**Hand-over note: customer visit, tape library maker**

They need a full-height LTO-5 Fibre Channel tape drive on a sled that slides into their library from behind. A robot feeds it cartridges from the front. Volume is 30,000 a year.

**Tape and robot**
- Cartridge: 105.4 wide, 102 deep, 21.5 mm high. Tape: 846 m, 12.65 mm wide, 6.4 µm thick, up to 6 m/s and 1 N. Its data bands span 8.6 mm, first to last.
- The robot pushes with up to 15 N and needs 15 mm of an ejected cartridge to grip.
- Tape on the drive's own reel within 10 s.
- A dead drive must give its cartridge back by hand, with the tape uncut.

**Library slot** (mm; sideways from the left groove's bottom, heights from the runners' top face)
- Grooves for 1 mm runners, 209 across.
- Cartridge middle at 115.6, underside at +16.6.
- Rear frame 236 behind the mouth, with M3 threads at 5.8/+15.7 and 212.1/+33.4. Nothing may stand more than 45 behind it.
- Steel roof at +50.5, to which the housing must be earthed.
- Power socket for a card edge 20 wide and 1.6 thick: middle at 17.3/-8.8, 77 behind the mouth. It gives 12 V only, 2.5 A, and is plugged live.

**Drive without its sled**
- Fits a 5.25 inch full-height bay: 146 x 82.6 mm; M3 side holes 21.9 up, 41.2 and 120.4 behind the front.

**Service and surroundings**
- Two 8 Gb/s optical ports at the rear, duplex LC.
- Data-centre air, front to rear, leaving at most 12 K warmer.
- One person swaps it from the rear aisle without tools while the library runs. Mass 3 kg at most; a stuck sled may be pulled with 100 N.

The maker is a general electromechanical firm. In house or at regular suppliers it has machining, forging, moulding, sheet metal, extrusion, casting, wire forming, sintering, plating, painting and electronics assembly, and it buys catalogue parts.

**Design reasoning**

Positions are in mm from the middle of the drive's lower front edge: x right, y back, z up.

### What the tape and the robot demand

- **Pack.** 846 m x 6.4 µm is 5,414 mm² of tape edge. On a hub of 22 mm radius it reaches √(22² + 5,414/π) = 47.0 mm.
- **Reel drive.** 1 N x 47 mm = 47 N mm with a full reel; 6 m/s on the bare hub is 2,600 rpm. I allow a tenth more pull for friction, and the controller takes 3 s to reach full speed. A full reel has about 194 kg mm²: 139 for 103 g of tape, 55 for reel and rotor. Speeding it up at 2,000/47 = 43 rad/s² takes 8.3 N mm, so the motor needs 47 + 4.7 + 8.3 = 60 N mm. The bare hub needs 22 + 2.2 + 5.0 = 29.2 N mm, which at 273 rad/s is 8.0 W. Hence motors of 70 N mm and 10 W.
- **Robot.** 15 N rearwards on the cartridge stops.
- **Heat.** I budget 28 W: 16 W for the reel motor that pulls, taken as half efficient, while the other brakes; 8.4 W for controller, optical modules, fan, head and stepper; 3.6 W for the rest. At 12 K that needs 28/(1.2 x 1,005 x 12) = 1.9 l/s.

### Two reels in a bay-sized body

The loaded cartridge ends at y 99. A 95 mm take-up reel centred at y 147.9 runs from 100.4 to 195.4, and the rear wall's inner face is at 196.4. It fits with about 1 mm at each end. The mouth lies 13.2 mm left of centre, which leaves the right side for the loading gears, the buttons and the tape path.

| Choice | Taken | Alternative | Why it loses |
|---|---|---|---|
| Reels | One plane, one behind the other | Take-up reel under the cartridge | The tape would change plane by at least 19 mm (half of 21.5 + 16.4) on a short path |
| Seating | One cam slide draws the cartridge in and lowers it | A second drive lifts the reel motor | An 80 g motor and its lead would move, and the reel would lose its fixed height |
| Threading | Swinging arm | Belt-drawn leader | The way is 154 mm long; a belt needs twice that, pulleys and a tensioner |
| Sled | Two rails and a rear plate | Full tray under the drive | 146 x 198 x 1 mm of steel adds 0.23 kg and covers the drive's underside |

### Drawing in and seating with one motor

The tray is 106 mm wide inside, so the cartridge has 0.6 mm of play. Its pins stand in slots of the cam slide that slope 1 in 2, and its rollers run on two side guides. It runs in 17 mm, then its rollers reach notches and it sinks 5 mm over the slide's next 10 mm. The cartridge lands on pins and pads at z 49.1, with the ledges 0.5 mm lower. Two leaf springs press it down with 4 N each.

A worm with one start turns a 28-tooth wheel, whose 17-tooth pinion drives the rack. At the motor's 40 N mm limit, 40 x 2π/2.51 = 100 N at the wheel. Times 11.2/8.5 and about 0.38 efficiency, that gives 50 N at the rack. The worm's lead angle is 4.8°, so it holds without current once friction exceeds about 0.08.

### Carrying the leader pin to the hub

The 47 mm arm turns about (19, 123), and the take-up axis lies on its circle. A hinged block at its end snaps two claws round the leader pin's necks. Its heel runs in a track on the deck, whose bend swings the claws into the cartridge's side door. The arm then carries the block outside both guide rollers, whose centres are 35 and 31 mm from the pivot, and into a slot in the hub. There the block completes the hub's round. To unthread, the arm returns and the slide goes 2.5 mm further, where its two teeth open the claws.

### Keeping the tape on the head

Two rollers 37 mm apart lead the tape over the head, whose face stands 0.6 mm into the tape's line. Their flanges are 12.8 mm apart, 0.15 mm more than the tape. At 6 m/s a 10 mm barrel turns at 11,500 rpm, so each runs on two preloaded ball bearings. Grooves 0.2 mm deep bleed off air. A stepper's 0.5 mm screw lifts the head carriage, whose sleeve is 14 mm long on a 4 mm post. A fork on a second post stops it turning.

### Sled, live plug and air

The left rail's wing reaches the far groove and carries the sled board, whose 20 mm tongue enters the power socket. For live plugging the tongue's 0 V contacts are to start 1 mm nearer its tip than the 12 V ones, and a soft start on that board is to keep the inrush under 2.5 A; neither the contacts nor the board's circuit is in the model yet. Two bronze arches stand 3.6 mm above the duct's roof at z 85; the slot's roof at 87.5 presses them down by 1.1 mm.

A 40 mm fan at the rear draws air through about 1,200 mm² in the two upper rows of front vents, plus a third row round the bottom edge. A shroud keeps it from drawing through the fibre window.

### Pieces and processes at 30,000 a year

| Pieces | Material | Process and what it asks |
|---|---|---|
| Rails, rear plate, duct, shroud, brace, covers, shells, front plate, bracket, bridge | Galvanised DX51D, 0.8 to 1.5 mm | Progressive dies; inside radius of one thickness |
| Tray, cam slide | Stainless 430, 1 mm | Progressive dies; pins staked in |
| Tray springs; ground fingers | Stainless 301; phosphor bronze, nickel plated | Stamped strip |
| Deck | Aluminium A380 | Die-cast with draft; seats and post bores cut in one set-up |
| Carriage | Zinc | Die-cast, sleeve reamed, screw hole tapped |
| Guide rollers | Aluminium 6061-T6 | Turned in one chucking, hard anodised |
| Worms; tray rollers | Brass C360 | Turned; rollers plated |
| Posts, pins, stud | Stainless 304 | Cold headed; posts and stud ground, clip grooves turned |
| Handle; carriage spring | Stainless 304 | Bent rod, tapped; coiled wire |
| Side guides, gears, leader block | Acetal | Moulded; running bores of arm and block reamed |
| Rack | PA6-GF30 | Moulded |
| Chuck, take-up hub and flange | Polycarbonate | Moulded; hub's winding face turned true |
| Panel holder | PC-ABS | Moulded |
| Heat sink | Aluminium 6063-T6 | Sawn extrusion |
| Four boards | FR4 | Etched, placed, reflowed |

Bought: reel motors (70 N mm, 3,000 rpm, 10 W), gear motors, stepper, head with voice coil, bearings, optical modules and cages, fan, sensors, connectors, captive screws and fasteners.

### Building it from the deck up

1. Press in datum pins and roller posts; fit stepper, reel motors, chuck and take-up reel.
2. Add carriage with head, its posts, the rollers, sensors and memory board.
3. Fit the left guide, then tray, slide and right guide as one group; add rack and load drive.
4. Fit the bridge with arm and motor, then panel and main board.
5. Close with shells, front plate and covers.
6. Rivet the sled, slide it on from behind and screw it to the drive; add sled board and optical modules.

### Check against the brief

| Target | Verdict |
|---|---|
| Cartridge fits | Met: 0.6 mm play in width, and 0.6 mm in height under the cam slide's front finger |
| 846 m on the reel | Not shown: a tight pack reaches 47.0 mm radius inside a 47.5 mm flange, which leaves under 3%, or 0.18 µm a layer, for air and thicker tape. A pack wound at 6 m/s must be measured; if it is too large, the hub must shrink |
| 6 m/s, 1 N | Met, also together: 2,600 of 3,000 rpm, 8.0 of 10 W and 60 of 70 N mm, with a tenth for friction and 3 s to reach full speed. A motor of 6 W and 50 N mm would be 2 W and 10 N mm short, as 1 N x 6 m/s alone takes 6 W |
| 8.6 mm of bands | Not shown: 9.0 mm travel leaves 0.2 mm at each end, and the tape's play between the flanges takes up to 0.08 of it; the height tolerances of rollers, carriage, head and posts must still be added up |
| 15 N push | To be tested: if one stop takes it all, 6 x 15 x 8.7/(10 x 1²) = 78 MPa, which it stands, as 430 yields at 205 MPa or more; but the push also reaches the load motor's shaft as up to 15 x 8.5/11.2 = 11 N of thrust, and the shaft's limit is not known; its maker must state it before release |
| 15 mm to grip | Met: 20 mm |
| Threaded in 10 s | Met at rated motor speed: 2.8 + 3.2 = 6.0 s |
| Cartridge out by hand | To be tested: a 3 mm ball-end key turns supply reel and both worms, but the take-up reel's slot must be turned into line by finger with the top cover off; a fully wound tape takes about 3,900 reel turns, so use a power driver |
| Grooves, rear frame, power socket | Met: 208 mm over the runners, the rest built to the given positions |
| Earthed to roof | Met: arches pressed 1.1 mm |
| 5.25 inch bay | Met: 146 x 82.6 mm, holes as given |
| 12 V, 2.5 A, live | Not shown: 28 W in work is 2.3 A, but the peaks when the reel motors start are not worked out; they and the soft start must be settled before the sled board is laid out |
| Two 8 Gb/s ports | Met: two SFP+ modules |
| 12 K air rise | To be tested; the fan gives 4.7 l/s unobstructed, against 1.9 needed |
| 3 kg | Met: 2.4 kg |
| Swap without tools | Met: two captive thumbscrews and a handle |
| 100 N pull | To be tested: 50 N at each handle screw acts 12 mm from the rivet line in 1 mm sheet |
| 45 mm behind the frame | Met: 37 mm |

Weak spots:
- The places of the leader pin, side door, datum holes and write-protect tab are assumptions. They must be checked against the LTO drawing before tools are cut.
- The covers keep out coarse dust, but nothing is sealed. This stays open until the dust at the head has been measured with the fan running.
- The larger sheet pieces are too limp to tumble, so their exposed edges need brushing.

design.py (build123d, millimetres) builds the pieces and their assembly, and ends with product, the parts list, where each made piece names the folder of its shop programs. Its other words: bodies: what moves as one, the first standing still; joins: how the copies of a body hold; joints: a tree, each at 0 in the pose drawn; stops: copies that meet at the end of a range; couples: gears, screws, belts and cables; followers: pushed along until they touch; springs: their two ends; cables: drawn only; order: each copy with the way it comes from, and how far; show: about six seconds of the product at work; comes_out: pulls right out; hosted: borne by the machine named in part_of; pushed: stays until it is moved on; part_of: the larger machine; in_place: wound, tied or threaded where it sits; yearly: how many are made in a year; spec: the ratings, loads, sizes and flows of such a product; tools: tool points with their payload. Part 1 of 3:

FILE: design.py
"""Full-height LTO-5 Fibre Channel tape drive on its library sled."""
from math import acos, cos, degrees, hypot, pi, radians, sin, tan

from build123d import *


# Case. The large fixed pieces share one origin: the middle of the drive's lower front edge.
WIDTH, DEPTH, HEIGHT = 146, 198, 82.6  # 5.25 inch bay, full height
CASE_T, SHEET_T, BRACE_T = 0.8, 1, 1.5
EDGE_BREAK = 0.2  # on the cut edges that a hand meets
SIDE = WIDTH / 2 - CASE_T  # outer face of the shells
BACK = DEPTH - CASE_T
FRONT = 0.5
SKIRT, SNAP_TAB, SNAP_AT = 5.5, 23, 19  # from the cover's outer face
SNAP_DIMPLE = (1.9, 0.5)  # top and height
TOP_SNAPS = {-1: (21, 117, 169), 1: (21, 87, 172)}
BOTTOM_SNAPS = {-1: (21, 85, 170), 1: (21, 85, 170)}
BAY_Y, BAY_Z, BAY_X = (41.2, 120.4), 21.9, 69.85  # 5.25 inch bay: M3, 79.2 apart, 139.7 across
VENT, VENT_PITCH, VENT_ROWS = (7.9, 5.1), 9.24, (16.5, 10)
FRONT_SCREWS, FRONT_SCREW_Z = (-54.8, 17.4, 51), 29.5
SIDE_SCREWS, SIDE_SCREW_Z = (30, 178), 30
BACK_SCREW = (47.8, 33)
FRONT_DIMPLE, SCREW_DIMPLE = 0.6, 1
LOCK_TABS = ((40, 48.5), (59.5, 67.5))  # the right shell's tabs in the rear wall

# Sled
RAIL, RAIL_PAD, WING_Z, WING_X, LIP_X = 73.4, 0.65, 37, -128.8, 79.2
PLATE_Y, PLATE_TOP, ROOF_Z = 236, 86.3, 85
BRACE_X, BRACE_SCREWS, BRACE_RIVETS = -104.3, (49.3, 71.5), (202, 220)
THUMBSCREWS = ((-123, 52.7), (83.3, 70.4))
STANDOFFS = ((-122.6, 93), (-100, 93), (-122.6, 198))
FINGERS, FINGER_Y, FINGER_SPAN, FINGER_T = (-64, 19), 222.5, 18, 0.1
RIVET_X, RAIL_RIVETS, DUCT_RIVETS, SIDE_RIVET = 64, (10, 24), (48, 70), (207, 29.5)
PORT_ROOM, SHROUD_RIVETS = (-36, 9, 45), [(x, z) for x in (-41, 14) for z in (15, 33)]  # left, right and top
HANDLE, HANDLE_SPAN, HANDLE_REACH, HANDLE_D, HANDLE_R, HANDLE_TAP = (-52, 44), 64, 32, 8, 12, 9
FAN, FAN_HOLES, FAN_T = (38, 25), 32, 20  # 40 mm fan
GROMMET, FAN_GROMMET = (221, 14, 20), (38, 54, 12)

# Deck
FLOOR, DECK_T, PARTING, DECK_FOOT, WELL_FLOOR, MOTOR_Z = 44, 2.5, 38, 20, 34, 35
DECK_X, DECK_Y = 70.5, (1.8, 195.4)
TAPE_Z, SEAT_Z = 59.5, 49.1  # the tray's ledges sink 0.5 under the cartridge's seats
DATUM_PINS, DATUM_PADS = ((-40, 93), (22, 93)), ((-45, 9.6), (26.5, 29))
BRIDGE_POSTS, BRIDGE_Z = ((-58, 108), (66.5, 93), (60, 184)), 79
BOARD_POSTS = ((-58, 21), (44, 14), (-59, 100), (55, 100), (-59, 172), (55, 172))
CABLE_HOLES, CABLE_SLOT, HEAD_SLOT = ((61, 70), (-46, 104)), (12, 5.4), (49, 129)
PROTECT_SENSOR, ENTRY_SENSOR, SENSOR_EAR = (-37.7, 4.4), (-48, 81.5), 6

# Loader, for the LTO cartridge of 105.4 x 102 x 21.5
MOUTH_X, TRAY_HALF, LEDGE_Z, TRAY_TOP, TRAY_ROOM = -13.2, 53, 53.6, 75.9, 24
TRAY_END, TRAY_STOP = 64.5, 82  # the walls end before the cartridge's door
LEAVES, LEAF_Y, LEAF_ROOT, LEAF_W, LEAF_T = (-22, 22), 25, 8, 10, 0.4
SLIDE_HALF, SLIDE_TOP, GUIDE_HALF, GUIDE_T = 54.4, 80.3, 55.7, 2.4
SLIDE_END, TOOTH_Y = 51, 57.6
RUN_IN, CAM_RUN, RELEASE, CAM_SLOPE = 17, 10, 2.5, 0.5  # the slide carries the cartridge in, seats it, and at last opens the claws
SEATED, STROKE, DROP = RUN_IN + CAM_RUN, RUN_IN + CAM_RUN + RELEASE, (CAM_RUN + RELEASE) * CAM_SLOPE
ROLLER_Y, ROLLER_Z, ROLLER_D, ROLLER_W, ROLLER_BORE = (19.5, 46.5), 63, 7, 1.8, 3
PIN_D, PIN_TAIL, PIN_LENGTH, PIN_HEAD, PIN_SINK = 2.9, 2, 3.4, (5, 0.6), 0.6
PEG_Y, PEG_Z, PEG_LENGTH = {-1: (7, 60), 1: (7, 47)}, 49.4, 2.6  # the slide's pins
GUIDE_SCREWS = {-1: ((-62, 13.5), (-62, 88)), 1: ((50, 28), (50, 74.5))}
EAR_T, NOSE_Y = 2, 2.8

# Gears
MODULE, RACK_MODULE, PRESSURE, BACKLASH = 0.8, 1, 20, 0.15
PINION, WHEEL = 17, 28
LEAD, WORM_D, WORM_HUB, WORM_LENGTH, WORM_MESH, WORM_GAP = pi * MODULE, 9.6, (7.4, 5), 15, 10, 3
WORM_BORE, WORM_GROOVE, WORM_SCREW_Z, WORM_CHAMFER = 3, 1.45, 2.5, 1.9  # the groove's width at the pitch line
KEY, KEY_DEPTH = 3.06, 4  # sockets for a 3 mm ball-end hexagon key, to unload by hand
GEAR_Y, GEAR_Z, WORM_X, BRACKET_X = 44, 57.6, 57, 63.2
WORM_Z = GEAR_Z + (MODULE * WHEEL + WORM_D) / 2
RACK_SCREWS, RACK_SCREW_Z, RACK_T, RACK_STEP, RACK_STUD, GEAR_LENGTH = (29, 45), 72, 3.4, 0.6, 4, 17.4
RACK_FACE, RACK_BACK = 5.6, 69  # the teeth are wider than the plate, up to this height
BRACKET_SCREWS = ((58, 25), (49, 56.5))


def polar(radius, angle, centre=(0, 0)):
    return centre[0] + radius * cos(radians(angle)), centre[1] + radius * sin(radians(angle))


# Tape path
SUPPLY = (-14.5, 48)
PIVOT, ARM, ARM_W, ARM_T, ARM_Z = (19, 123), 47, 8.4, 2.4, 73.1
GRAB, PARK, HOME = -39.5, -24, 148  # the arm's bearings: at the leader pin behind the cartridge's side door, clear of the cartridge, in the hub
TAKE_UP, THREAD_WORM_Y, THREAD_WORM_Z = polar(ARM, HOME, PIVOT), PIVOT[1] - (MODULE * WHEEL + WORM_D) / 2, 75.2
ARM_STOPS = [polar(ARM_W / 2 + 2.1, a + side, polar(39, a, PIVOT)) for a, side in ((GRAB, -90), (HOME, 90))]
STUD_D, STUD_TAIL, STUD_LENGTH, STUD_HEAD, ARM_BORE = 6, 4, 9.5, (8.6, 0.7), 6.03
ARM_HUB = (BRIDGE_Z - STUD_LENGTH - ARM_Z + 0.02, BRIDGE_Z - ARM_Z - 0.08)
LEADER_PIN, LEADER_NECK, CLAW_Z = 3.2, 1.8, (7.3, 8.6)  # the claws take the leader pin by the necks at its two ends
REACH, BLOCK_NOSE, BLOCK_SIDES, BAR_Z, CLAW_ROOT = 20, 3.3, (-2.2, 4.2), 6.3, 3.4  # the block trails its pin, leaning inward
HEEL, HEEL_D, HEEL_Z, PARK_LEAN = (2.7, -10), 3, 47.7, 18.8
BLOCK_PIN_D, BLOCK_PIN_HEAD, BLOCK_PIN_Z = 3, (4.6, 1), TAPE_Z - CLAW_Z[1] + 1.2
TRACK_R, TRACK_BEND, TRACK_W, TRACK_TOP = 47.8, (24, -80, -30), 3.1, 50.2  # the bend at the door: radius, from and to
HUB_R, REEL_R, REEL_GAP, FLANGE_T, SLOT_R, SLOT_W = 22, 47.5, 13.4, 1.5, 46.5, 8.5
MOTOR_H, MOTOR_EARS, ROTOR_SCREWS = 12, 29, 11.5
ROTOR_Z = MOTOR_Z + MOTOR_H
HUB_FLOOR, HUB_FILLET, LOWER_FLANGE = 2.2, 1, TAPE_Z - REEL_GAP / 2 - ROTOR_Z
REEL_SCREWS = [polar(ROTOR_SCREWS, a) for a in (-37, 83, 203)]
MOTOR_TURN = {SUPPLY: 215, TAKE_UP: 180}  # where each motor's lead points
WELLS, REEL_HOLE = {SUPPLY: 39.5, TAKE_UP: 36}, polar(29.5, 209, TAKE_UP)
GUIDE_X, HEAD_Y, GUIDE_SPAN = 46, 119, 37
GUIDES = [(GUIDE_X, HEAD_Y + side * GUIDE_SPAN / 2) for side in (-1, 1)]
MOTOR_SCREWS = [polar(MOTOR_EARS, turn + a, at) for at, turn in MOTOR_TURN.items() for a in (60, 180, 300)]
GUIDE_D, GUIDE_FLANGE, GUIDE_GAP, GUIDE_LEAD_IN, GUIDE_H, GUIDE_BORE = 10, 11.6, 12.8, 0.5, 15, 7
AIR_GROOVES, AIR_GROOVE = (-4, -2, 0, 2, 4), (0.5, 0.2)
BEARING_W, BEARING_FLANGE, INNER_RING = 2.5, (8.2, 0.6), 5.4  # MF74
COLLAR, ROLLER_POST, PRELOAD, CLIP_GROOVE = (5, 1), (-8.5, 19.7), 1.2, (3.2, 0.7)  # DIN 6799
BEARING_Z = [TAPE_Z + side * (GUIDE_H / 2 + BEARING_FLANGE[1]) for side in (-1, 1)]
GUIDE_SEAT, CLIP_Z = BEARING_Z[0] - COLLAR[1], BEARING_Z[1] + PRELOAD
POST_D, POST_LENGTH, POST_HEAD = 4, 31.5, (5.6, 1.2)
SLEEVE_BORE, POST_BORE, DATUM_BORE = POST_D + 0.02, POST_D - 0.02, 2.98
CARRIAGE_X, STEPPER_EARS = 33, 10
STEPPER, CARRIAGE_POST, FORK_POST = ((CARRIAGE_X, y) for y in (107, 120, 133))
HEAD_X, HEAD_HALF, HEAD_RIDGE = (38.5, 49.5), 6, 0.4
HEAD_SCREWS = [(43, HEAD_Y + side * 3.6) for side in (-1, 1)]
HEAD_TRAVEL, CARRIAGE_Z, CARRIAGE_T, SLEEVE = 4.5, 60, 3, (-10, 4)
SPRING_D, SPRING_WIRE = 8.2, 0.5

# Boards
PANEL_X, PANEL_Z, PANEL_Y, PANEL_T = (48.5, 70.7), (38.6, 75.3), 4.6, 1
PANEL_SCREW, PANEL_PEGS = (65.3, 56.7), ((57.2, 65.6), (53.2, 45.3))
HOLDER_Y, HOLDER_SCREWS = 8, ((60, 15), (65.2, 15))
MEMORY_X, MEMORY_Y, MEMORY_Z, MEMORY_SCREWS = (-21.5, 29.5), (5.5, 24), 45.6, ((-17, 9.5), (25.5, 10))
MAIN_X, MAIN_Y, MAIN_Z, BOARD_T = (-64, 60.5), (8, 196), 7.8, 1.6
MAIN_TOP = MAIN_Z + BOARD_T
SLED_X, SLED_Y, SLED_Z, SLED_TONGUE = (-127.5, -92), (86, 204), WING_Z - 8, (-121.5, -101.5, 77)
POWER_X, PORTS, CONTROLLER, CHIP, SINK = -48.7, (-21, -3), (18, 100), (23, 2), (30, 14)
POWER_PITCH = 5.08  # disk drive power plug
POWER_PINS = [(POWER_X + k * POWER_PITCH, MAIN_Y[1] - 14) for k in (-1.5, -0.5, 0.5, 1.5)]
CAGE_PEGS = [(x + side * 4.8, MAIN_Y[1] - 42.55) for x in PORTS for side in (-1, 1)]  # SFP connector
PANEL_RIBBON, MEMORY_RIBBON, MOTOR_FLEX = (54, 11.5), (-1, 17), (-38.5, 29)
PANEL_SOCKET, MEMORY_SOCKET, SOCKET_DEPTH, SOCKET_SLIT = (PANEL_RIBBON[0], 22), (MEMORY_RIBBON[0], MAIN_Y[0] + 0.5), 4.5, 1.1
PANEL_WIDTH, MEMORY_WIDTH, PROTECT_LANDS = 6, 12, (-10, 7.4)
FLEX_T = 0.2
PLUGS = {"load": (55, 11.3), "thread": (-57, 11.3), "load encoder": (54, 62), "thread encoder": (-49, 88), "entry": (-49, 95),  # on the main board
         "take-up": (-50, 128), "stepper": (45, 100), "read": (45, 115), "write": (45, 151), "library": (13, 192.7)}
SLED_PLUGS = {"power": (-101.5, 196), "library": (-95.4, 178), "fan": (-114.5, 198)}
TAP_DRILL = {2: 1.6, 2.5: 2.05, 3: 2.5, 4: 3.3}

CUT = Mode.SUBTRACT
PLANES = {"x": Plane.YZ, "y": Plane.XZ, "z": Plane.XY}


def level(axis, at):
    """The sketch plane across an axis: (y, z), (x, z) or (x, y)."""
    return PLANES[axis].offset(-at if axis == "y" else at)


def outline(corners):
    """A face from corners (u, v) or (u, v, radius)."""
    face = Face(Wire.make_polygon([c[:2] for c in corners]))
    for u, v, radius in (c for c in corners if len(c) == 3):
        face = face.fillet_2d(radius, face.vertices().sort_by_distance((u, v, 0))[:1])
    return face if face.normal_at().Z > 0 else -face


def box(u0, u1, v0, v1, *radius):
    return [(u0, v0, *radius), (u1, v0, *radius), (u1, v1, *radius), (u0, v1, *radius)]


def plate(axis, start, end, corners, holes=(), taper=0):
    """An outline with round holes (u, v, d), extruded along an axis."""
    with BuildPart() as p:
        with BuildSketch(level(axis, start)):
            add(outline(corners))
            for u, v, d in holes:
                with Locations((u, v)):
                    Circle(d / 2, mode=Mode.SUBTRACT)
        extrude(amount=start - end if axis == "y" else end - start, taper=taper)
    return p.part


def pins(axis, start, end, places, d, taper=0):
    """Round bosses or holes along an axis, d across at their start."""
    with BuildPart() as p:
        with BuildSketch(level(axis, start)):
            with Locations(*places):
                Circle(d / 2)
        extrude(amount=start - end if axis == "y" else end - start, taper=taper)
    return p.part


def bent(axis, start, end, path, t, radius=None):
    """Sheet folded along a path of its middle plane; the inside radius is one thickness unless given."""
    radius, points = radius or t, [complex(*p) for p in path]
    ways = [(b - a) / abs(b - a) for a, b in zip(points, points[1:])]
    sides = {1: [], -1: []}
    for point, a, b in zip(points, ways[:1] + ways, ways + ways[-1:]):
        turn = b / a
        for side, corners in sides.items():
            corner = point + side * t / 2 * 1j * (a + b) / (1 + turn.real)
            corners.append((corner.real, corner.imag) + (() if a == b else (radius + t * (side * turn.imag < 0),)))
    return plate(axis, start, end, sides[1] + sides[-1][::-1])


def form(at, way, top, h, hole=0, below=0):
    """An emboss with walls at 45 degrees; its top is a diameter or (l, w, r). Set below by the sheet, it is the hollow."""
    with BuildPart() as p:
        face = Plane(at, x_dir=(0, 1, 0) if way[0] else (1, 0, 0), z_dir=way)
        with BuildSketch(face.offset(-below)):
            RectangleRounded(top[0] + 2 * h, top[1] + 2 * h, top[2] + h) if isinstance(top, tuple) else Circle(top / 2 + h)
        extrude(amount=h, taper=45)
        if hole and below:
            with Locations(face):
                Cylinder(hole / 2, 2 * max(h, below))
    return p.part


def embossed(part, t, forms):
    """Forms: (place on the face that they rise from, way, top, height, hole)."""
    with BuildPart() as p:
        add([part, *[form(*f) for f in forms]])
        add([form(*f, below=t) for f in forms], mode=CUT)
    return p.part


def brushed(part, start, end):
    """A stamping with its cut edges broken from start to end along y; beyond that, other pieces cover them."""
    normals = {}
    for face in part.faces():
        for edge in face.edges().filter_by(GeomType.LINE).filter_by_position(Axis.Y, start, end):
            normals.setdefault(edge, []).append(face.normal_at(edge @ 0.5))
    return part.chamfer(EDGE_BREAK, None, [edge for edge, n in normals.items() if edge.length > 4 and abs(n[0].dot(n[-1])) < 0.1])


def rounded(part, end, radius):
    """With the edges of its lowest (0) or highest (-1) face filleted."""
    return part.fillet(radius, part.edges().group_by(Axis.Z)[end])


def turned(profile):
    """A profile of (radius, z), revolved about z."""
    with BuildPart() as p:
        with BuildSketch(Plane.XZ):
            add(outline(profile))
        revolve(axis=Axis.Z)
    return p.part


def band(radius, width, start, end, flare=(0, 0)):
    """A sector of a ring about the origin, so much wider at its start and at its end."""
    stations = ((start, flare[0]), ((start + end) / 2, sum(flare) / 2), (end, flare[1]))
    inner, outer = ([polar(radius + side * (width + more) / 2, a) for a, more in stations] for side in (-1, 1))
    return Face(Wire([Edge.make_line(inner[0], outer[0]), Edge.make_three_point_arc(*outer), Edge.make_line(outer[2], inner[2]), Edge.make_three_point_arc(*inner[::-1])]))


def staked_pin(d, length, tail, head, staked):
    """z = 0 is the sheet's near face; the tail is spread into a countersink on the far one."""
    r, sink, (rim, high) = tail / 2, tail / 2 + PIN_SINK, head or (d, 0)
    spread = PIN_SINK * ((sink * sink + sink * r + r * r) / (3 * r * r) - 1)
    foot = [(0, -SHEET_T), (sink, -SHEET_T), (r, PIN_SINK - SHEET_T)] if staked else [(0, -SHEET_T - spread), (r, -SHEET_T - spread)]
    neck = [(d / 2, length), (rim / 2, length)] if head else []
    return turned(foot + [(r, 0), (d / 2, 0), *neck, (rim / 2, length + high, 0.2), (0, length + high)])


def headed_pin(d, length, head):
    """z = 0 is the underside of the head."""
    r, (rim, high) = d / 2, head
    return turned([(0, -length), (r - 0.3, -length), (r, 0.6 - length), (r, 0), (rim / 2, 0), (rim / 2, high, 0.3), (0, high)])


def hexagon(z0, z1):
    """The socket for the key."""
    return plate("z", z0, z1, [polar(KEY / 2 / cos(radians(30)), a) for a in range(0, 360, 60)])


def gear(teeth, first=0, module=MODULE):
    """Involute spur teeth, the first at this bearing."""
    pitch = module * teeth / 2
    base, root, tip = pitch * cos(radians(PRESSURE)), pitch - 1.25 * module, pitch + module
    involute = lambda r: tan(acos(base / r)) - acos(base / r)
    half = lambda r: degrees((pi * module - BACKLASH) / 4 / pitch + involute(pitch) - involute(max(r, base)))
    flank = (root, (max(root, base) + tip) / 2 - 0.1, tip)
    edges = []
    for a in (first + 360 * k / teeth for k in range(teeth)):
        rise, fall = ([polar(r, a + side * half(r)) for r in flank] for side in (-1, 1))
        edges += [Edge.make_three_point_arc(*rise), Edge.make_line(rise[2], fall[2]), Edge.make_three_point_arc(*fall[::-1]),
                  Edge.make_line(fall[0], polar(root, a + 360 / teeth - half(root)))]
    return Face(Wire(edges))


# ---------------------------------------------------------------- sled

def make_rail(side):
    """The wing rail (left, -1) or the lip rail (right, 1), drawn on its own side."""
    t, x, z = SHEET_T, side * (RAIL + SHEET_T / 2), WING_Z - SHEET_T / 2
    root, rear = side * (RAIL + 2 * t), PLATE_Y - 2 * t
    wing = [(root, 1.4), (-101, 1.4, 1), (-103, -0.3, 1), (-120.3, -0.3, 0.6), (-120.8, -3.1, 1), (-124.2, -3.1, 1),
            (-124.7, -0.3, 0.6), (WING_X, -0.3, 2), (WING_X, PLATE_Y - 0.2, 1), (root, PLATE_Y - 0.2)]
    lip = [(root, 1.4), (77, 1.4, 1), (LIP_X, 4, 2), (LIP_X, rear, 1), (root, rear)]
    with BuildPart() as p:
        add(bent("y", 1.4, rear, [(x, 0), (x, z), (root + side, z)], t))
        add(bent("z", 4, 30, [(x, rear - 1), (x, PLATE_Y - t / 2), (side * 58, PLATE_Y - t / 2)], t))
        add(pins("y", rear, PLATE_Y, [(side * RIVET_X, h) for h in RAIL_RIVETS], 3.1), mode=CUT)
        add(pins("x", x - t, x + t, [SIDE_RIVET], 3.1), mode=CUT)
        if side < 0:
            holes = [(*at, 4.2) for at in STANDOFFS] + [(BRACE_X, y, 3.1) for y in BRACE_RIVETS]
            add(plate("z", WING_Z - t, WING_Z, wing, holes))
            add(pins("x", x - t, x + t, [GROMMET[:2]], GROMMET[2]), mode=CUT)
        else:
            add(plate("z", WING_Z - t, WING_Z, lip))
    pads = [((side * RAIL, y, BAY_Z), (-side, 0, 0), 7, RAIL_PAD, 3.6) for y in BAY_Y]
    return embossed(p.part, t, pads + [((side * (RAIL + t), 8, 12.5), (side, 0, 0), 6, 0.5, 0)])

def make_rear_plate():
    t, y, left, right = SHEET_T, PLATE_Y + SHEET_T / 2, -132.2, 90
    corners = [(left, 2 * t, 2), (RAIL + t, 2 * t, 1), (RAIL + t, 63.5, 1), (right, 63.5, 2), (right, PLATE_TOP - 2 * t), (left, PLATE_TOP - 2 * t)]
    holes = [(*at, 6.4) for at in THUMBSCREWS] + [(BRACE_X, z, 3.4) for z in BRACE_SCREWS] + [(*FAN, 38), FAN_GROMMET]
    holes += [(s * RIVET_X, z, 3.1) for s in (-1, 1) for z in RAIL_RIVETS + DUCT_RIVETS] + [(*at, 3.1) for at in SHROUD_RIVETS]
    holes += [(*at, 4.2) for at in FAN_SCREWS] + [(*at, 4.5) for at in HANDLE_SCREWS]
    with BuildPart() as p:
        add(plate("y", PLATE_Y, PLATE_Y + t, corners, holes))
        add(bent("x", left, right, [(y, PLATE_TOP - 3), (y, PLATE_TOP - t / 2), (y + 6, PLATE_TOP - t / 2)], t))
        add(bent("x", -71, 71, [(y, 3), (y, t / 2), (DEPTH + 1, t / 2)], t))  # floor of the cable room
        add(plate("y", PLATE_Y, PLATE_Y + t, box(PORT_ROOM[0], PORT_ROOM[1], 4, PORT_ROOM[2], 3)), mode=CUT)  # for the fibres and a hand at their latches
    return p.part


def make_port_shroud():
    """A pocket behind the rear plate's window: the modules stand free in it, and the fan draws no air through it."""
    t, (x0, x1, top), y, rear = SHEET_T, PORT_ROOM, DEPTH + 0.8, PLATE_Y - SHEET_T / 2
    left, right = x0 - t / 2, x1 + t / 2
    with BuildPart() as p:
        add(bent("z", 2.2, top - 2 * t, [(left - 9, rear), (left, rear), (left, y), (right, y), (right, rear), (right + 9, rear)], t))
        add(bent("x", x0 + t, x1 - t, [(y, top - 3), (y, top + t / 2), (PLATE_Y - 0.3, top + t / 2)], t))
        add([plate("x", x - t / 2, x + t / 2, box(y + 3, rear - 3, top - 3, top + t)) for x in (left, right)])
        add(pins("y", PLATE_Y - t, PLATE_Y, SHROUD_RIVETS, 3.1), mode=CUT)
        add([plate("y", y - t, y + t, box(x - 7.4, x + 7.4, MAIN_TOP - 0.3, MAIN_TOP + 9.5, 0.5)) for x in PORTS], mode=CUT)
        add(pins("y", y - t, y + t, [(x0 + 4.5, 5.8), (x1 - 4.5, 5.8)], 2.4), mode=CUT)  # to see the link lights
    return p.part


def make_duct():
    """Roof and sides of the cable room behind the drive; riveted to the rails too, it braces the rear plate."""
    t, x, z, front = SHEET_T, 71.9, ROOF_Z - SHEET_T / 2, DEPTH + 0.8
    (y, low), high = SIDE_RIVET, WING_Z + 1
    side = [(front, low - 7, 2), (y + 7, low - 7, 2), (y + 7, high), (front + 4, high), (front + 4, 75), (front, 75, 1)]
    with BuildPart() as p:
        add(bent("y", front + 3, PLATE_Y - 2 * t, [(-x, WING_Z + 0.5), (-x, z), (x, z), (x, WING_Z + 0.5)], t))
        add(bent("x", -x + 1.5, x - 1.5, [(PLATE_Y - 0.3, z), (front, z), (front, 77)], t))
        for s in (-1, 1):
            add(bent("z", 42, 76, [(s * x, PLATE_Y - 3), (s * x, PLATE_Y - t / 2), (s * 58, PLATE_Y - t / 2)], t))
            add(pins("y", PLATE_Y - t, PLATE_Y, [(s * RIVET_X, h) for h in DUCT_RIVETS], 3.1), mode=CUT)
            add(plate("x", s * x - t / 2, s * x + t / 2, side))
        with BuildSketch(level("z", ROOF_Z)):
            with Locations(*[(f, FINGER_Y) for f in FINGERS]), GridLocations(1, FINGER_SPAN, 1, 2):
                RectangleRounded(10, 2.4, 0.3)
        extrude(amount=-t, mode=CUT)
    return embossed(p.part, t, [((s * (x + t / 2), *SIDE_RIVET), (s, 0, 0), 6.5, RAIL - x - t / 2, 3.1) for s in (-1, 1)])


def make_ground_finger():
    """An arch whose ends hook under the roof through two slots; z = 0 is the roof's top."""
    half = [(FINGER_SPAN / 2 - 2.25, -2.9), (FINGER_SPAN / 2 - 0.53, 0)]
    with BuildPart() as p:
        add(bent("x", -4.6, 4.6, [(-y, z) for y, z in half] + [(0, 3.6)] + half[::-1], FINGER_T, 0.6))
    return p.part


def make_brace():
    t, x, tip = BRACE_T, -95 - BRACE_T / 2, -111
    rear, foot = PLATE_Y - 2 * t, WING_Z + 2 * t
    with BuildPart() as p:
        add(plate("x", x - t / 2, x + t / 2, [(194, foot), (rear, foot), (rear, 77.3), (rear - 2, 77.3, 1), (194, foot + 3, 1)]))
        add(bent("z", 42.6, 77.3, [(x, rear - 1), (x, PLATE_Y - t / 2), (x - 4, PLATE_Y - t / 2)], t))
        add(bent("y", 194, 227, [(x, foot + 1), (x, WING_Z + t / 2), (x - 4, WING_Z + t / 2)], t))
        add(plate("y", PLATE_Y - t, PLATE_Y, [(x - 4, 42.6), (x - 4, 77.3), (tip, 77.3, 3), (tip, 42.6, 3)], [(BRACE_X, z, 3) for z in BRACE_SCREWS]))
        add(plate("z", WING_Z, WING_Z + t, [(x - 4, 194), (x - 4, 227), (tip, 227, 3), (tip, 194, 3)], [(BRACE_X, y, 3.1) for y in BRACE_RIVETS]))
    return p.part


def make_handle():
    x = HANDLE_SPAN / 2
    with BuildPart() as p:
        with BuildLine():
            FilletPolyline((-x, 0), (-x, HANDLE_REACH), (x, HANDLE_REACH), (x, 0), radius=HANDLE_R)
        with BuildSketch(Plane.XZ), Locations((-x, 0)):
            Circle(HANDLE_D / 2)
        sweep()
        add([pins("y", 0, depth, [(-x, 0), (x, 0)], d) for d, depth in ((4, HANDLE_TAP), (TAP_DRILL[4], HANDLE_TAP + 2))], mode=CUT)
    return p.part


# ---------------------------------------------------------------- case

def cover(front, snaps):
    """A cover lying on its outer face at z = 0, skirts up; slits free three snap tabs a side."""
    t, x = CASE_T, (SIDE + WIDTH / 2) / 2
    with BuildPart() as p:
        add(bent("y", front, BACK - t, [(-x, SKIRT), (-x, t / 2), (x, t / 2), (x, SKIRT)], t))
        tabs = [(s, y) for s, places in snaps.items() for y in places]
        add([plate("x", s * SIDE, s * WIDTH / 2, [(y - 6.5, 3), (y + 6.5, 3), (y + 6.5, SNAP_TAB, 2), (y - 6.5, SNAP_TAB, 2)], [(y, SNAP_AT, 3)]) for s, y in tabs])
        add([plate("z", 0, SKIRT, box(s * (x - 2), s * (x + 2), v - 1.5, v + 1.5, 0.5)) for s, y in tabs for v in (y - 8, y + 8)], mode=CUT)
    return p.part


def make_top_cover():
    t, y, z = CASE_T, DEPTH - CASE_T / 2, HEIGHT - CASE_T
    with BuildPart() as p:
        add(mirror(cover(0, TOP_SNAPS), level("z", HEIGHT / 2), mode=Mode.PRIVATE))
        add([bent("x", *span, [(y - 3, z + t / 2), (y, z + t / 2), (y, HEIGHT - SKIRT)], t) for span in ((-68.5, -49.7), (-30, 29.5), (44, 68.5))])
        with BuildSketch(level("z", z)):
            with Locations((-55, 11.3), (55, 11.3)):
                RectangleRounded(5.8, 6, 0.5)
            with Locations((48, 164)):
                Circle(2.2)
        extrude(amount=t, mode=CUT)
    down = (0, 0, -1)
    return embossed(p.part, t, [
        ((0, 6, z), down, (91, 7, 1.5), 0.6, 0),  # stops short of the front edge
        ((0, 46, z), down, (127, 3, 1.2), 0.6, 0),
        *[((x, 17.5, z), down, 3.6, 0.8, 0) for x in (-63, 35.6)]])


def make_bottom_cover():
    t = CASE_T
    with BuildPart() as p:
        add(cover(7, BOTTOM_SNAPS))
        add([plate("z", 0, SKIRT, box(s * 66, s * 77, y - 4, y + 4, 2)) for s in (-1, 1) for y in BAY_Y], mode=CUT)
        with BuildSketch():
            with Locations((0, 181)), GridLocations(49.3, 1, 3, 1):
                RectangleRounded(14.7, 2, 0.5)
            with Locations(SUPPLY):
                Circle(3.8)
            with Locations((-49, 191), (49, 191)):
                Circle(2.4)
        extrude(amount=t, mode=CUT)
    return embossed(p.part, t, [((0, 189.5, t), (0, 0, 1), (84, 8, 2), 0.6, 0)])  # stops short of the holes and the edge


def shell_side(side, front):
    """A side wall, notched for the deck's legs, with its screw seats and the dimples that the covers snap on."""
    t, foot = CASE_T, 2 * CASE_T
    notches = [c for y in BAY_Y for c in ((y - 4.2, foot), (y - 4.2, PARTING + 0.6, 1), (y + 4.2, PARTING + 0.6, 1), (y + 4.2, foot))]
    corners = [(front, foot, 1), *notches, (BACK - foot, foot), (BACK - foot, HEIGHT - foot), (front, HEIGHT - foot, 1)]
    seats = [((side * (SIDE - t), y, SIDE_SCREW_Z), (-side, 0, 0), 6, SCREW_DIMPLE, 3) for y in SIDE_SCREWS]
    snaps = [(y, HEIGHT - SNAP_AT) for y in TOP_SNAPS[side]] + [(y, SNAP_AT) for y in BOTTOM_SNAPS[side]]
    dimples = [((side * SIDE, y, z), (side, 0, 0), *SNAP_DIMPLE, 0) for y, z in snaps]
    return embossed(plate("x", side * (SIDE - t), side * SIDE, corners), t, seats + dimples)


def make_left_shell():
    """Left side and rear wall."""
    t, x, top = CASE_T, -SIDE + 2 * CASE_T, HEIGHT - 2 * CASE_T
    locks = [c for z0, z1 in LOCK_TABS for c in ((67.3, z0 - 0.3, 1), (57.3, z0 - 0.3, 1), (57.3, z1 + 0.3, 1), (67.3, z1 + 0.3, 1))]
    wall = [(x, 7.6), (-64.5, 7.6, 1.5), (-64.5, 22.4, 1.5), (-36.4, 22.4, 1.5), (-36.4, 33.6, 3), (12, 33.6, 3), (12, 19.6, 1.5),
            (67.3, 19.6, 1.5), *locks, (67.3, top, 1), (x, top)]
    with BuildPart() as p:
        add(shell_side(-1, FRONT + 1))
        add(bent("z", 7.6, top, [(t / 2 - SIDE, BACK - 3), (t / 2 - SIDE, BACK - t / 2), (x + 1, BACK - t / 2)], t))
        add(plate("y", BACK - t, BACK, wall))
    out = (0, 1, 0)
    return embossed(p.part, t, [((BACK_SCREW[0], BACK - t, BACK_SCREW[1]), (0, -1, 0), 6, SCREW_DIMPLE, 3),
                                ((-48.5, BACK, 27.8), out, 7, t, 2.5), ((29.6, BACK, 27.8), out, 8, t, 2.5), ((57.7, BACK, 31.5), out, 1.6, 0.4, 0)])


def make_right_shell():
    """Right side, with a strip in front of the panel board and tabs that lock into the rear wall."""
    t, x, y = CASE_T, SIDE - CASE_T / 2, FRONT + 1.3
    with BuildPart() as p:
        add(shell_side(1, y + 1.5 * t))
        add(bent("z", 36.5, 73.5, [(x, y + 3), (x, y), (70.5, y)], t))
        add(plate("y", y - t / 2, y + t / 2, [(70.5, 36.5), (68, 36.5), (68, 58, 1), (69.2, 58), (69.2, 73.5, 1.2), (70.5, 73.5)]))
        add(pins("x", x - t, x + t, [(THREAD_WORM_Y, THREAD_WORM_Z)], 4.5), mode=CUT)  # for the key that unthreads by hand
        add(bent("z", 7.6, HEIGHT - 2 * t, [(x, BACK - 3), (x, BACK - t / 2), (67.6, BACK - t / 2)], t))
        for z0, z1 in LOCK_TABS:
            add(plate("y", BACK - t, BACK, [(68, z0), (57.6, z0, 1), (57.6, z1, 1), (68, z1)]))
    return embossed(p.part, t, [((62, BACK, (z0 + z1) / 2), (0, 1, 0), 1.6, 0.4, 0) for z0, z1 in LOCK_TABS])


def make_front_plate():
    t, x, top = CASE_T, SIDE, 48.3
    corners = [(-x, 2), (x, 2), (x, 36.3, 2.5), (44, 36.3, 1.3), (44, 38.2, 0.5), (40.6, 38.2, 2.8), (40.6, 44.8, 2), (43.4, 44.8, 0.6), (43.4, top, 2.4),
               (-66, top, 1.5), (-66.8, 44.4, 2), (-x, 44.2, 1.5)]
    with BuildPart() as p:
        add(plate("y", FRONT, FRONT + t, corners))
        add(bent("x", -x, x, [(FRONT + t / 2, 3), (FRONT + t / 2, t / 2), (6.8, t / 2)], t))
        with BuildSketch(level("y", FRONT)):
            with Locations(*[(0, z) for z in VENT_ROWS]), GridLocations(VENT_PITCH, 1, 15, 1):
                RectangleRounded(*VENT, 1)
            with Locations((0, 2)), GridLocations(VENT_PITCH, 1, 15, 1):  # the lowest row runs round the bend
                RectangleRounded(VENT[0], 8, 1)
            with Locations((-35.7, 45)):
                RectangleRounded(8.7, 3.5, 0.4)
        extrude(amount=-3.4, mode=CUT)
    return embossed(p.part, t, [((u, FRONT + t, FRONT_SCREW_Z), (0, 1, 0), 5.2, FRONT_DIMPLE, 3) for u in FRONT_SCREWS])


# ---------------------------------------------------------------- deck

FAN_SCREWS = [(FAN[0] + i * FAN_HOLES / 2, FAN[1] + k * FAN_HOLES / 2) for i in (-1, 1) for k in (-1, 1)]
HANDLE_SCREWS = [(HANDLE[0], HANDLE[1] + i * HANDLE_SPAN / 2) for i in (-1, 1)]
FLOOR_SCREWS = [*GUIDE_SCREWS[-1], *GUIDE_SCREWS[1], *BRACKET_SCREWS, *HOLDER_SCREWS]
STEPPER_SCREWS = [(STEPPER[0] + i * STEPPER_EARS, STEPPER[1]) for i in (-1, 1)]
SENSOR_SCREWS = [(x, y + SENSOR_EAR) for x, y in (PROTECT_SENSOR, ENTRY_SENSOR)]
UNDER, CARRIAGE_SEAT, POST_FOOT = FLOOR - DECK_T, CARRIAGE_Z + SLEEVE[0] - HEAD_TRAVEL, 36.5
DECK_SLOTS = [Pos(*CABLE_HOLES[0], FLOOR) * Rot(0, 0, 90), Pos(*CABLE_HOLES[1], FLOOR), Pos(*REEL_HOLE, WELL_FLOOR) * Rot(0, 0, 119)]
# Machined seats: places, height, diameter, the level they stand on, draft
SEATS = [(GUIDES, GUIDE_SEAT, 7.8, FLOOR, 5), ([CARRIAGE_POST, FORK_POST], CARRIAGE_SEAT, 6.8, FLOOR, 2), (DATUM_PINS, SEAT_Z, 7.8, FLOOR, 2),
         (DATUM_PADS, SEAT_Z, 5.2, FLOOR, 2), (MOTOR_SCREWS, MOTOR_Z, 6.5, WELL_FLOOR, 2)]
# Tapped holes: mouth, way in, thread, depth of thread; those in THROUGH run out on the far side
BLIND = [*[((x, y, BRIDGE_Z), (0, 0, -1), 2.5, 6) for x, y in BRIDGE_POSTS], *[((x, y, MAIN_TOP), (0, 0, 1), 2.5, 6) for x, y in BOARD_POSTS],
         *[((x, y, MEMORY_Z), (0, 0, -1), 2.5, 6) for x, y in MEMORY_SCREWS], *[((s * BAY_X, y, 0), (0, 0, 1), 3, 6) for s in (-1, 1) for y in BAY_Y]]
THROUGH = [*[((x, y, FLOOR), (0, 0, -1), 2.5, 7) for x, y in FLOOR_SCREWS], *[((x, y, MOTOR_Z), (0, 0, -1), 2.5, 6) for x, y in MOTOR_SCREWS],
           *[((x, y, FLOOR + 1.5), (0, 0, -1), 2, 4) for x, y in STEPPER_SCREWS], *[((x, y, FLOOR), (0, 0, -1), 2, 5) for x, y in SENSOR_SCREWS],
           *[((x, DECK_Y[0], FRONT_SCREW_Z), (0, 1, 0), 2.5, 7) for x in FRONT_SCREWS], ((BACK_SCREW[0], DECK_Y[1], BACK_SCREW[1]), (0, -1, 0), 2.5, 7),
           *[((s * DECK_X, y, SIDE_SCREW_Z), (-s, 0, 0), 2.5, 7) for s in (-1, 1) for y in SIDE_SCREWS],
           *[((s * WIDTH / 2, y, BAY_Z), (-s, 0, 0), 3, 7.5) for s in (-1, 1) for y in BAY_Y]]


def track(foot, top):
    """The way of the leader block's heel, so wide at its foot and its top: a bend that swings the claws in at the cartridge's door,
    the arm's circle, and a funnel for the way back."""
    bend, first, merge = TRACK_BEND
    with BuildPart() as p:
        for centre, radius, start, end, flare in ((polar(TRACK_R - bend, merge, PIVOT), bend, first, merge, 0), (PIVOT, TRACK_R, merge, 85, 0), (PIVOT, TRACK_R, 85, 99, 5)):
            loft([Pos(*centre, z) * band(radius, width, start, end, (0, flare)) for z, width in ((FLOOR, foot), (TRACK_TOP, top))], ruled=True)
    return p.part


def make_deck_casting():
    x, (y0, y1) = DECK_X, DECK_Y
    with BuildPart() as p:
        add(plate("z", PARTING, DECK_FOOT, box(-x, x, y0, y1, 3)[2:] + box(-x, x, y0, y1, 5)[:2], taper=1))
        add(plate("z", PARTING, FLOOR, box(-x, x, y0 + 4.3, y1, 3), taper=2))
        for front, top in ((y0 + 2.3, PARTING - DECK_T), (y0 + 6.6, UNDER)):
            add(rounded(plate("z", DECK_FOOT, top, box(2.3 - x, x - 2.3, front, y1 - 2.3, 2.7), taper=2), -1, 1), mode=CUT)
        add([pins("z", UNDER, WELL_FLOOR - DECK_T, [at], 2 * (radius + DECK_T), 3) for at, radius in WELLS.items()])
        add([rounded(pins("z", FLOOR, WELL_FLOOR, [at], 2 * radius, 3), 0, 1) for at, radius in WELLS.items()], mode=CUT)
        legs = [(s, y) for s in (-1, 1) for y in BAY_Y]  # they carry the bay's mounting holes
        add([plate("z", PARTING, 0, box(s * 66.2, s * WIDTH / 2, y - 3.4, y + 3.4, 1.5), taper=1) for s, y in legs]
            + [plate("z", PARTING, UNDER, box(s * 66.2, s * 70, y - 3.4, y + 3.4, 1.5)) for s, y in legs]
            + [plate("z", UNDER, CASE_T, box(*span, y1 - 5.4, y1 - 0.4, 1.5), taper=1) for span in ((-69.8, -64.6), (61.2, 69.8))])
        add([plate("z", UNDER, 25, box(s * 63.7, s * 69.5, y - 3.2, y + 3.2, 1.5), taper=2) for s in (-1, 1) for y in SIDE_SCREWS]  # behind the case screws
            + [plate("z", PARTING - DECK_T, 25, box(u - 3.2, u + 3.2, y0 + 1, y0 + 6.6, 1.5), taper=2) for u in FRONT_SCREWS]
            + [plate("z", UNDER, 28, box(BACK_SCREW[0] - 3.2, BACK_SCREW[0] + 3.2, y1 - 6.8, y1 - 1, 1.5), taper=2)])
        add([pins("z", MAIN_TOP, UNDER, BOARD_POSTS, 5, -1), pins("z", BRIDGE_Z, FLOOR, BRIDGE_POSTS, 5.2, -1),
             plate("z", UNDER, PARTING - 1, box(HOLDER_SCREWS[0][0] - 3, 69.5, 12, 18, 1.5), taper=2),
             pins("z", PARTING, UNDER, FLOOR_SCREWS[:-2] + list(MEMORY_SCREWS[1:]), 5.6, -3), pins("z", MOTOR_Z - 6, WELL_FLOOR - DECK_T, MOTOR_SCREWS, 5.6, -3),
             pins("z", MEMORY_Z, WELL_FLOOR, MEMORY_SCREWS[:1], 5.2, -2), pins("z", MEMORY_Z, FLOOR, MEMORY_SCREWS[1:], 5.2, -2),
             pins("z", FLOOR + 1.5, FLOOR, STEPPER_SCREWS, 4.4, -2), pins("z", FLOOR - 5, UNDER, SENSOR_SCREWS, 4.4, -3),
             pins("z", POST_FOOT, UNDER, [CARRIAGE_POST, FORK_POST], 8.4, -3), *[pins("z", top, foot, places, d, -draft) for places, top, d, foot, draft in SEATS]])
        add(track(TRACK_W + 3.6, TRACK_W + 3.3))
        add(track(TRACK_W, TRACK_W + 0.3), mode=CUT)
        with BuildSketch(*DECK_SLOTS):
            SlotOverall(*CABLE_SLOT)
        extrude(amount=-DECK_T, taper=3, mode=CUT)
        add([plate("z", FLOOR, FLOOR - 1, box(MOUTH_X + s * 43.5, MOUTH_X + s * TRAY_HALF, 18, 23, 1), taper=5) for s in (-1, 1)], mode=CUT)  # for the tray's lips
        add([pins("z", FLOOR, UNDER, [STEPPER], 5, 3), pins("z", WELL_FLOOR, WELL_FLOOR - DECK_T, list(WELLS), 16, 3),
             *[plate("z", top, top - DECK_T, box(u - half, u + half, v - 1.5, v + 1.5, 1), taper=3)
               for (u, v), half, top in ((PANEL_RIBBON, 4, FLOOR), (MEMORY_RIBBON, 7, WELL_FLOOR), (HEAD_SLOT, 11, FLOOR))]], mode=CUT)
    return p.part


def make_deck():
    tap = lambda at, way, d, depth: Solid.make_cylinder(d / 2, depth, Plane(at, z_dir=way))
    with BuildPart() as p:
        add(make_deck_casting())
        add([pins("z", GUIDE_SEAT, POST_FOOT, GUIDES + [CARRIAGE_POST, FORK_POST], POST_BORE), pins("z", SEAT_Z, UNDER, DATUM_PINS, DATUM_BORE)], mode=CUT)
        add([tap(*hole) for hole in BLIND + THROUGH] + [tap(at, way, TAP_DRILL[d], depth + 1.5) for at, way, d, depth in BLIND], mode=CUT)
    return p.part

# ---------------------------------------------------------------- loader: x = 0 is the middle of the mouth

def make_tray():
    t, x, ledge, roof = SHEET_T, TRAY_HALF + SHEET_T / 2, LEDGE_Z - SHEET_T / 2, LEDGE_Z + TRAY_ROOM + SHEET_T / 2
    end, top, stop = TRAY_END, TRAY_TOP, TRAY_STOP + SHEET_T / 2
    wall = [(6, ledge + 2), (end, ledge + 2), (end, roof - 1.5), (24, roof - 1.5), (24, top - 2), (22.4, top - 2), (22.4, top, 0.5), (6, top)]
    with BuildPart() as p:
        add(bent("y", 24, end, [(-x, roof - 2), (-x, roof), (x, roof), (x, roof - 2)], t))
        for s in (-1, 1):
            add(plate("x", s * TRAY_HALF, s * (TRAY_HALF + t), wall))
            add(bent("y", 6, end, [(s * x, ledge + 3), (s * x, ledge), (s * 44, ledge)], t))
            add(bent("z", 64, top, [(s * x, 8), (s * x, 5.2), (s * (x + 1.2), 2.2)], t))  # entry lips
            add(bent("x", s * 44, s * (TRAY_HALF - t), [(8, ledge), (5.2, ledge), (2.4, ledge - 2.8)], t))
            with BuildSketch(Plane((s * 44, 2.4, ledge - 2.8), x_dir=RIGHT, z_dir=(0, -1, 1))):
                add(outline([(-s * 0.5, -0.1), (s * 2, -0.1), (-s * 0.5, 3.2)]))
            extrude(amount=t, both=True, mode=CUT)
            add(bent("x", s * 32, s * 42, [(end - 2, roof), (stop, roof), (stop, roof - 8.7)], t))  # cartridge stops
            with Locations(*[Plane((s * TRAY_HALF, y, ROLLER_Z), z_dir=(-s, 0, 0)) for y in ROLLER_Y]):
                CounterSinkHole(PIN_TAIL / 2, PIN_TAIL / 2 + PIN_SINK, t, 90)
        for u in LEAVES:  # room for the springs to rise
            add(plate("z", roof - t, roof + t, box(u - LEAF_W / 2 - 0.8, u + LEAF_W / 2 + 0.8, LEAF_Y + LEAF_ROOT, end + 1, 0.6)), mode=CUT)
    return embossed(p.part, t, [((TRAY_HALF, 59, 62), (-1, 0, 0), 2.4, 1.6, 0)])  # door opener


def make_tray_spring():
    """Welded under the tray's roof, z = 0, whose edge takes the bending off the weld; a seated cartridge lifts it by 3.2, and it presses with 4 N."""
    root = -LEAF_T / 2
    with BuildPart() as p:
        add(bent("x", -LEAF_W / 2, LEAF_W / 2, [(0, root), (26, root), (37, -5.3), (41, -3)], LEAF_T, 2))
    return p.part


def make_tray_pin(staked=True):
    return staked_pin(PIN_D, PIN_LENGTH, PIN_TAIL, PIN_HEAD, staked)


def make_slide_pin(staked=True):
    return staked_pin(PIN_D, PEG_LENGTH, PIN_TAIL, None, staked)


def make_tray_roller():
    with BuildPart() as p:
        Cylinder(ROLLER_D / 2, ROLLER_W, align=(Align.CENTER, Align.CENTER, Align.MIN))
        chamfer(p.edges().group_by(Axis.Z)[-1], 0.2)
        Hole(ROLLER_BORE / 2)
    return p.part


def make_cam_slide():
    """Straddles the tray; its slanted slots push the tray's pins in and then down. Its two teeth open the leader block's claws."""
    t, x, z, end = SHEET_T, SLIDE_HALF + SHEET_T / 2, SLIDE_TOP - SHEET_T / 2, SLIDE_END
    near, far, foot = CLAW_Z[0] - 0.3, CLAW_Z[1] + 0.4, PEG_Z - 3
    tail = [(PEG_Y[-1][1] + 4, foot, 1), (PEG_Y[-1][1] + 4, PEG_Z + 4, 1)]
    teeth = [(end, foot, 1), (TOOTH_Y, TAPE_Z - far), (TOOTH_Y, TAPE_Z - near), (end, TAPE_Z - near, 0.5),
             (end, TAPE_Z + near, 0.5), (TOOTH_Y, TAPE_Z + near), (TOOTH_Y, TAPE_Z + far), (end, TAPE_Z + far + 3, 1)]
    with BuildPart() as p:
        add(bent("y", 24, end, [(-x, z - 3), (-x, z), (x, z), (x, z - 3)], t))
        add(bent("x", 45, 49.5, [(26, z), (3.5, z), (3.5, TRAY_TOP - 0.2)], t))  # keeps a cartridge off the tray's roof
        for s, rear in ((-1, tail), (1, teeth)):
            add(plate("x", s * SLIDE_HALF, s * (SLIDE_HALF + t), [(3, foot, 1), *rear, (end, z - 2), (24, z - 2), (24, 68, 2), (14, 68, 2), (3, 61, 2)]))
            with Locations(*[Plane((s * SLIDE_HALF, y, PEG_Z), z_dir=(-s, 0, 0)) for y in PEG_Y[s]]):
                CounterSinkHole(PIN_TAIL / 2, PIN_TAIL / 2 + PIN_SINK, t, 90)
        with BuildSketch(Plane.YZ):
            for y in ROLLER_Y:
                SlotCenterPoint((y - (STROKE - RUN_IN) / 2, ROLLER_Z - DROP / 2), (y, ROLLER_Z), PIN_D + 0.2)
        extrude(amount=x + t, both=True, mode=CUT)
        add(pins("x", SLIDE_HALF, SLIDE_HALF + t, [(y, RACK_SCREW_Z) for y in RACK_SCREWS], 4.2), mode=CUT)
    return p.part


def make_guide(side):
    """The tray's rollers run along its top and drop into its notches; its greased slots carry the cam slide."""
    inner, outer, top, r = side * GUIDE_HALF, side * (GUIDE_HALF + GUIDE_T), ROLLER_Z - ROLLER_D / 2, ROLLER_D / 2 + 0.1
    end = GUIDE_SCREWS[side][1][1] + 6.5
    (a, b), low = (y + RUN_IN for y in ROLLER_Y), top - DROP - 0.3
    edge = [(a - r, top, 0.3), (a - r, low, 2), (a + r, low, 2), (a + r, 65, 0.8), (a + r + 2.5, 65, 0.8), (a + r + 2.5, top, 0.5),  # the high wall ends the run in
            (b - r, top, 0.3), (b - r, low, 2), (b + 2, low, 2), (b + 2 + STROKE - RUN_IN, top, 2)]
    nose = {-1: [(-58.1, 43), (-52, 43), (-52, 47.5), (-48.8, 47.5), (-48.8, 48.6), (-53.2, 48.7), (-55.7, 52), (-55.7, top), (-58.1, top),
                 (-58.1, 48.2), (-53.8, 48.1, 1.2), (-53.8, 45.5, 1.2), (-58.1, 45.4)],
            1: [(48, 47.5), (55.7, 47.4), (55.7, 45), (54, 44.5, 1), (54, 38.4, 2.5), (61.4, 38.4), (61.4, 41), (60.2, 41.1), (60, 46, 0.8),
                (58.1, 46.3), (58.1, top), (55.7, top), (55.7, 48.7, 1), (48, 48.6)]}[side]  # their ledges stay under the cartridge's seats
    with BuildPart() as p:
        add(plate("x", inner, outer, [(NOSE_Y, FLOOR), (end, FLOOR), (end, top, 0.5), *edge[::-1], (NOSE_Y, top)]))
        add(plate("y", FRONT + 0.9, NOSE_Y, nose, [(57.4, 41.7, 4)] if side > 0 else ()))
        with BuildSketch(level("x", inner)), Locations(*[(y + STROKE / 2, PEG_Z) for y in PEG_Y[side]]):
            SlotCenterToCenter(STROKE + (0.8 if side < 0 else 0), PIN_D + 0.2)  # the driven side's are the stops
        extrude(amount=outer - inner, mode=CUT)
        add(plate("x", inner, inner + side * 0.5, box(RUN_IN + 1.5, RUN_IN + 5.5, top - 2.5, top + 1, 0.5)), mode=CUT)  # for the tray's entry lip
        root = max(inner, outer)
        for x, y in ((u - MOUTH_X, v) for u, v in GUIDE_SCREWS[side]):  # forked ears
            add(plate("x", root, x + 3, box(y - 4.2, y + 4.2, FLOOR, FLOOR + EAR_T + 0.04), taper=0.6))
            add(plate("z", FLOOR, FLOOR + 3, [(x + 3.5, y - 1.4), (x - 1.3, y - 1.3, 1.2), (x - 1.3, y + 1.3, 1.2), (x + 3.5, y + 1.4)]), mode=CUT)
    return p.part


def make_rack():
    """Teeth down; x = 0 lies on the cam slide's studs, and the holes' play sets the mesh."""
    m, slope = RACK_MODULE, tan(radians(PRESSURE))
    pitch, half, gaps = GEAR_Z + m * PINION / 2, (pi * m + BACKLASH) / 4, [GEAR_Y + k * pi * m for k in range(-10, 3)]
    tips, roots = (half + m * slope, pitch - m), (half - 1.25 * m * slope, pitch + 1.25 * m)
    teeth = [c for y in gaps for c in ((y - tips[0], tips[1]), (y - roots[0], roots[1]), (y + roots[0], roots[1]), (y + tips[0], tips[1]))][1:-1]
    screws = [(y, RACK_SCREW_Z) for y in RACK_SCREWS]
    with BuildPart() as p:
        add(plate("x", RACK_STEP, RACK_STEP + RACK_T, teeth + [(teeth[-1][0], 76.5, 1.5), (teeth[0][0], 76.5, 1.5)]))
        add(plate("x", RACK_STEP, RACK_STEP + RACK_FACE, teeth + [(teeth[-1][0], RACK_BACK), (teeth[0][0], RACK_BACK)]))
        add(pins("x", RACK_STEP, 0, screws, 6, 2))
        add([pins("x", 0, RACK_T, screws, 2.9), pins("x", RACK_T + RACK_STEP, RACK_T, screws, 5.4, 3)], mode=CUT)
    return p.part


def make_load_gear():
    """Worm wheel and pinion; z = 0 is the hub's end at the bracket."""
    with BuildPart() as p:
        with BuildSketch(level("z", 4)):
            add(gear(WHEEL, 180 / WHEEL))
        extrude(amount=4)
        add(pins("z", 4, 7.5, [(0, 0)], 16.4, 3), mode=CUT)
        add(pins("z", 8, GEAR_LENGTH - 7, [(0, 0)], 19.4, 2))
        with BuildSketch(level("z", GEAR_LENGTH)):
            add(gear(PINION, module=RACK_MODULE))
        extrude(amount=-7)
        add(pins("z", 7.5, 0, [(0, 0)], 8.4, 2))
        add(pins("z", GEAR_LENGTH, 14.6, [(0, 0)], 7, 3), mode=CUT)
        add(pins("z", 0, GEAR_LENGTH, [(0, 0)], 4.45), mode=CUT)
    return p.part
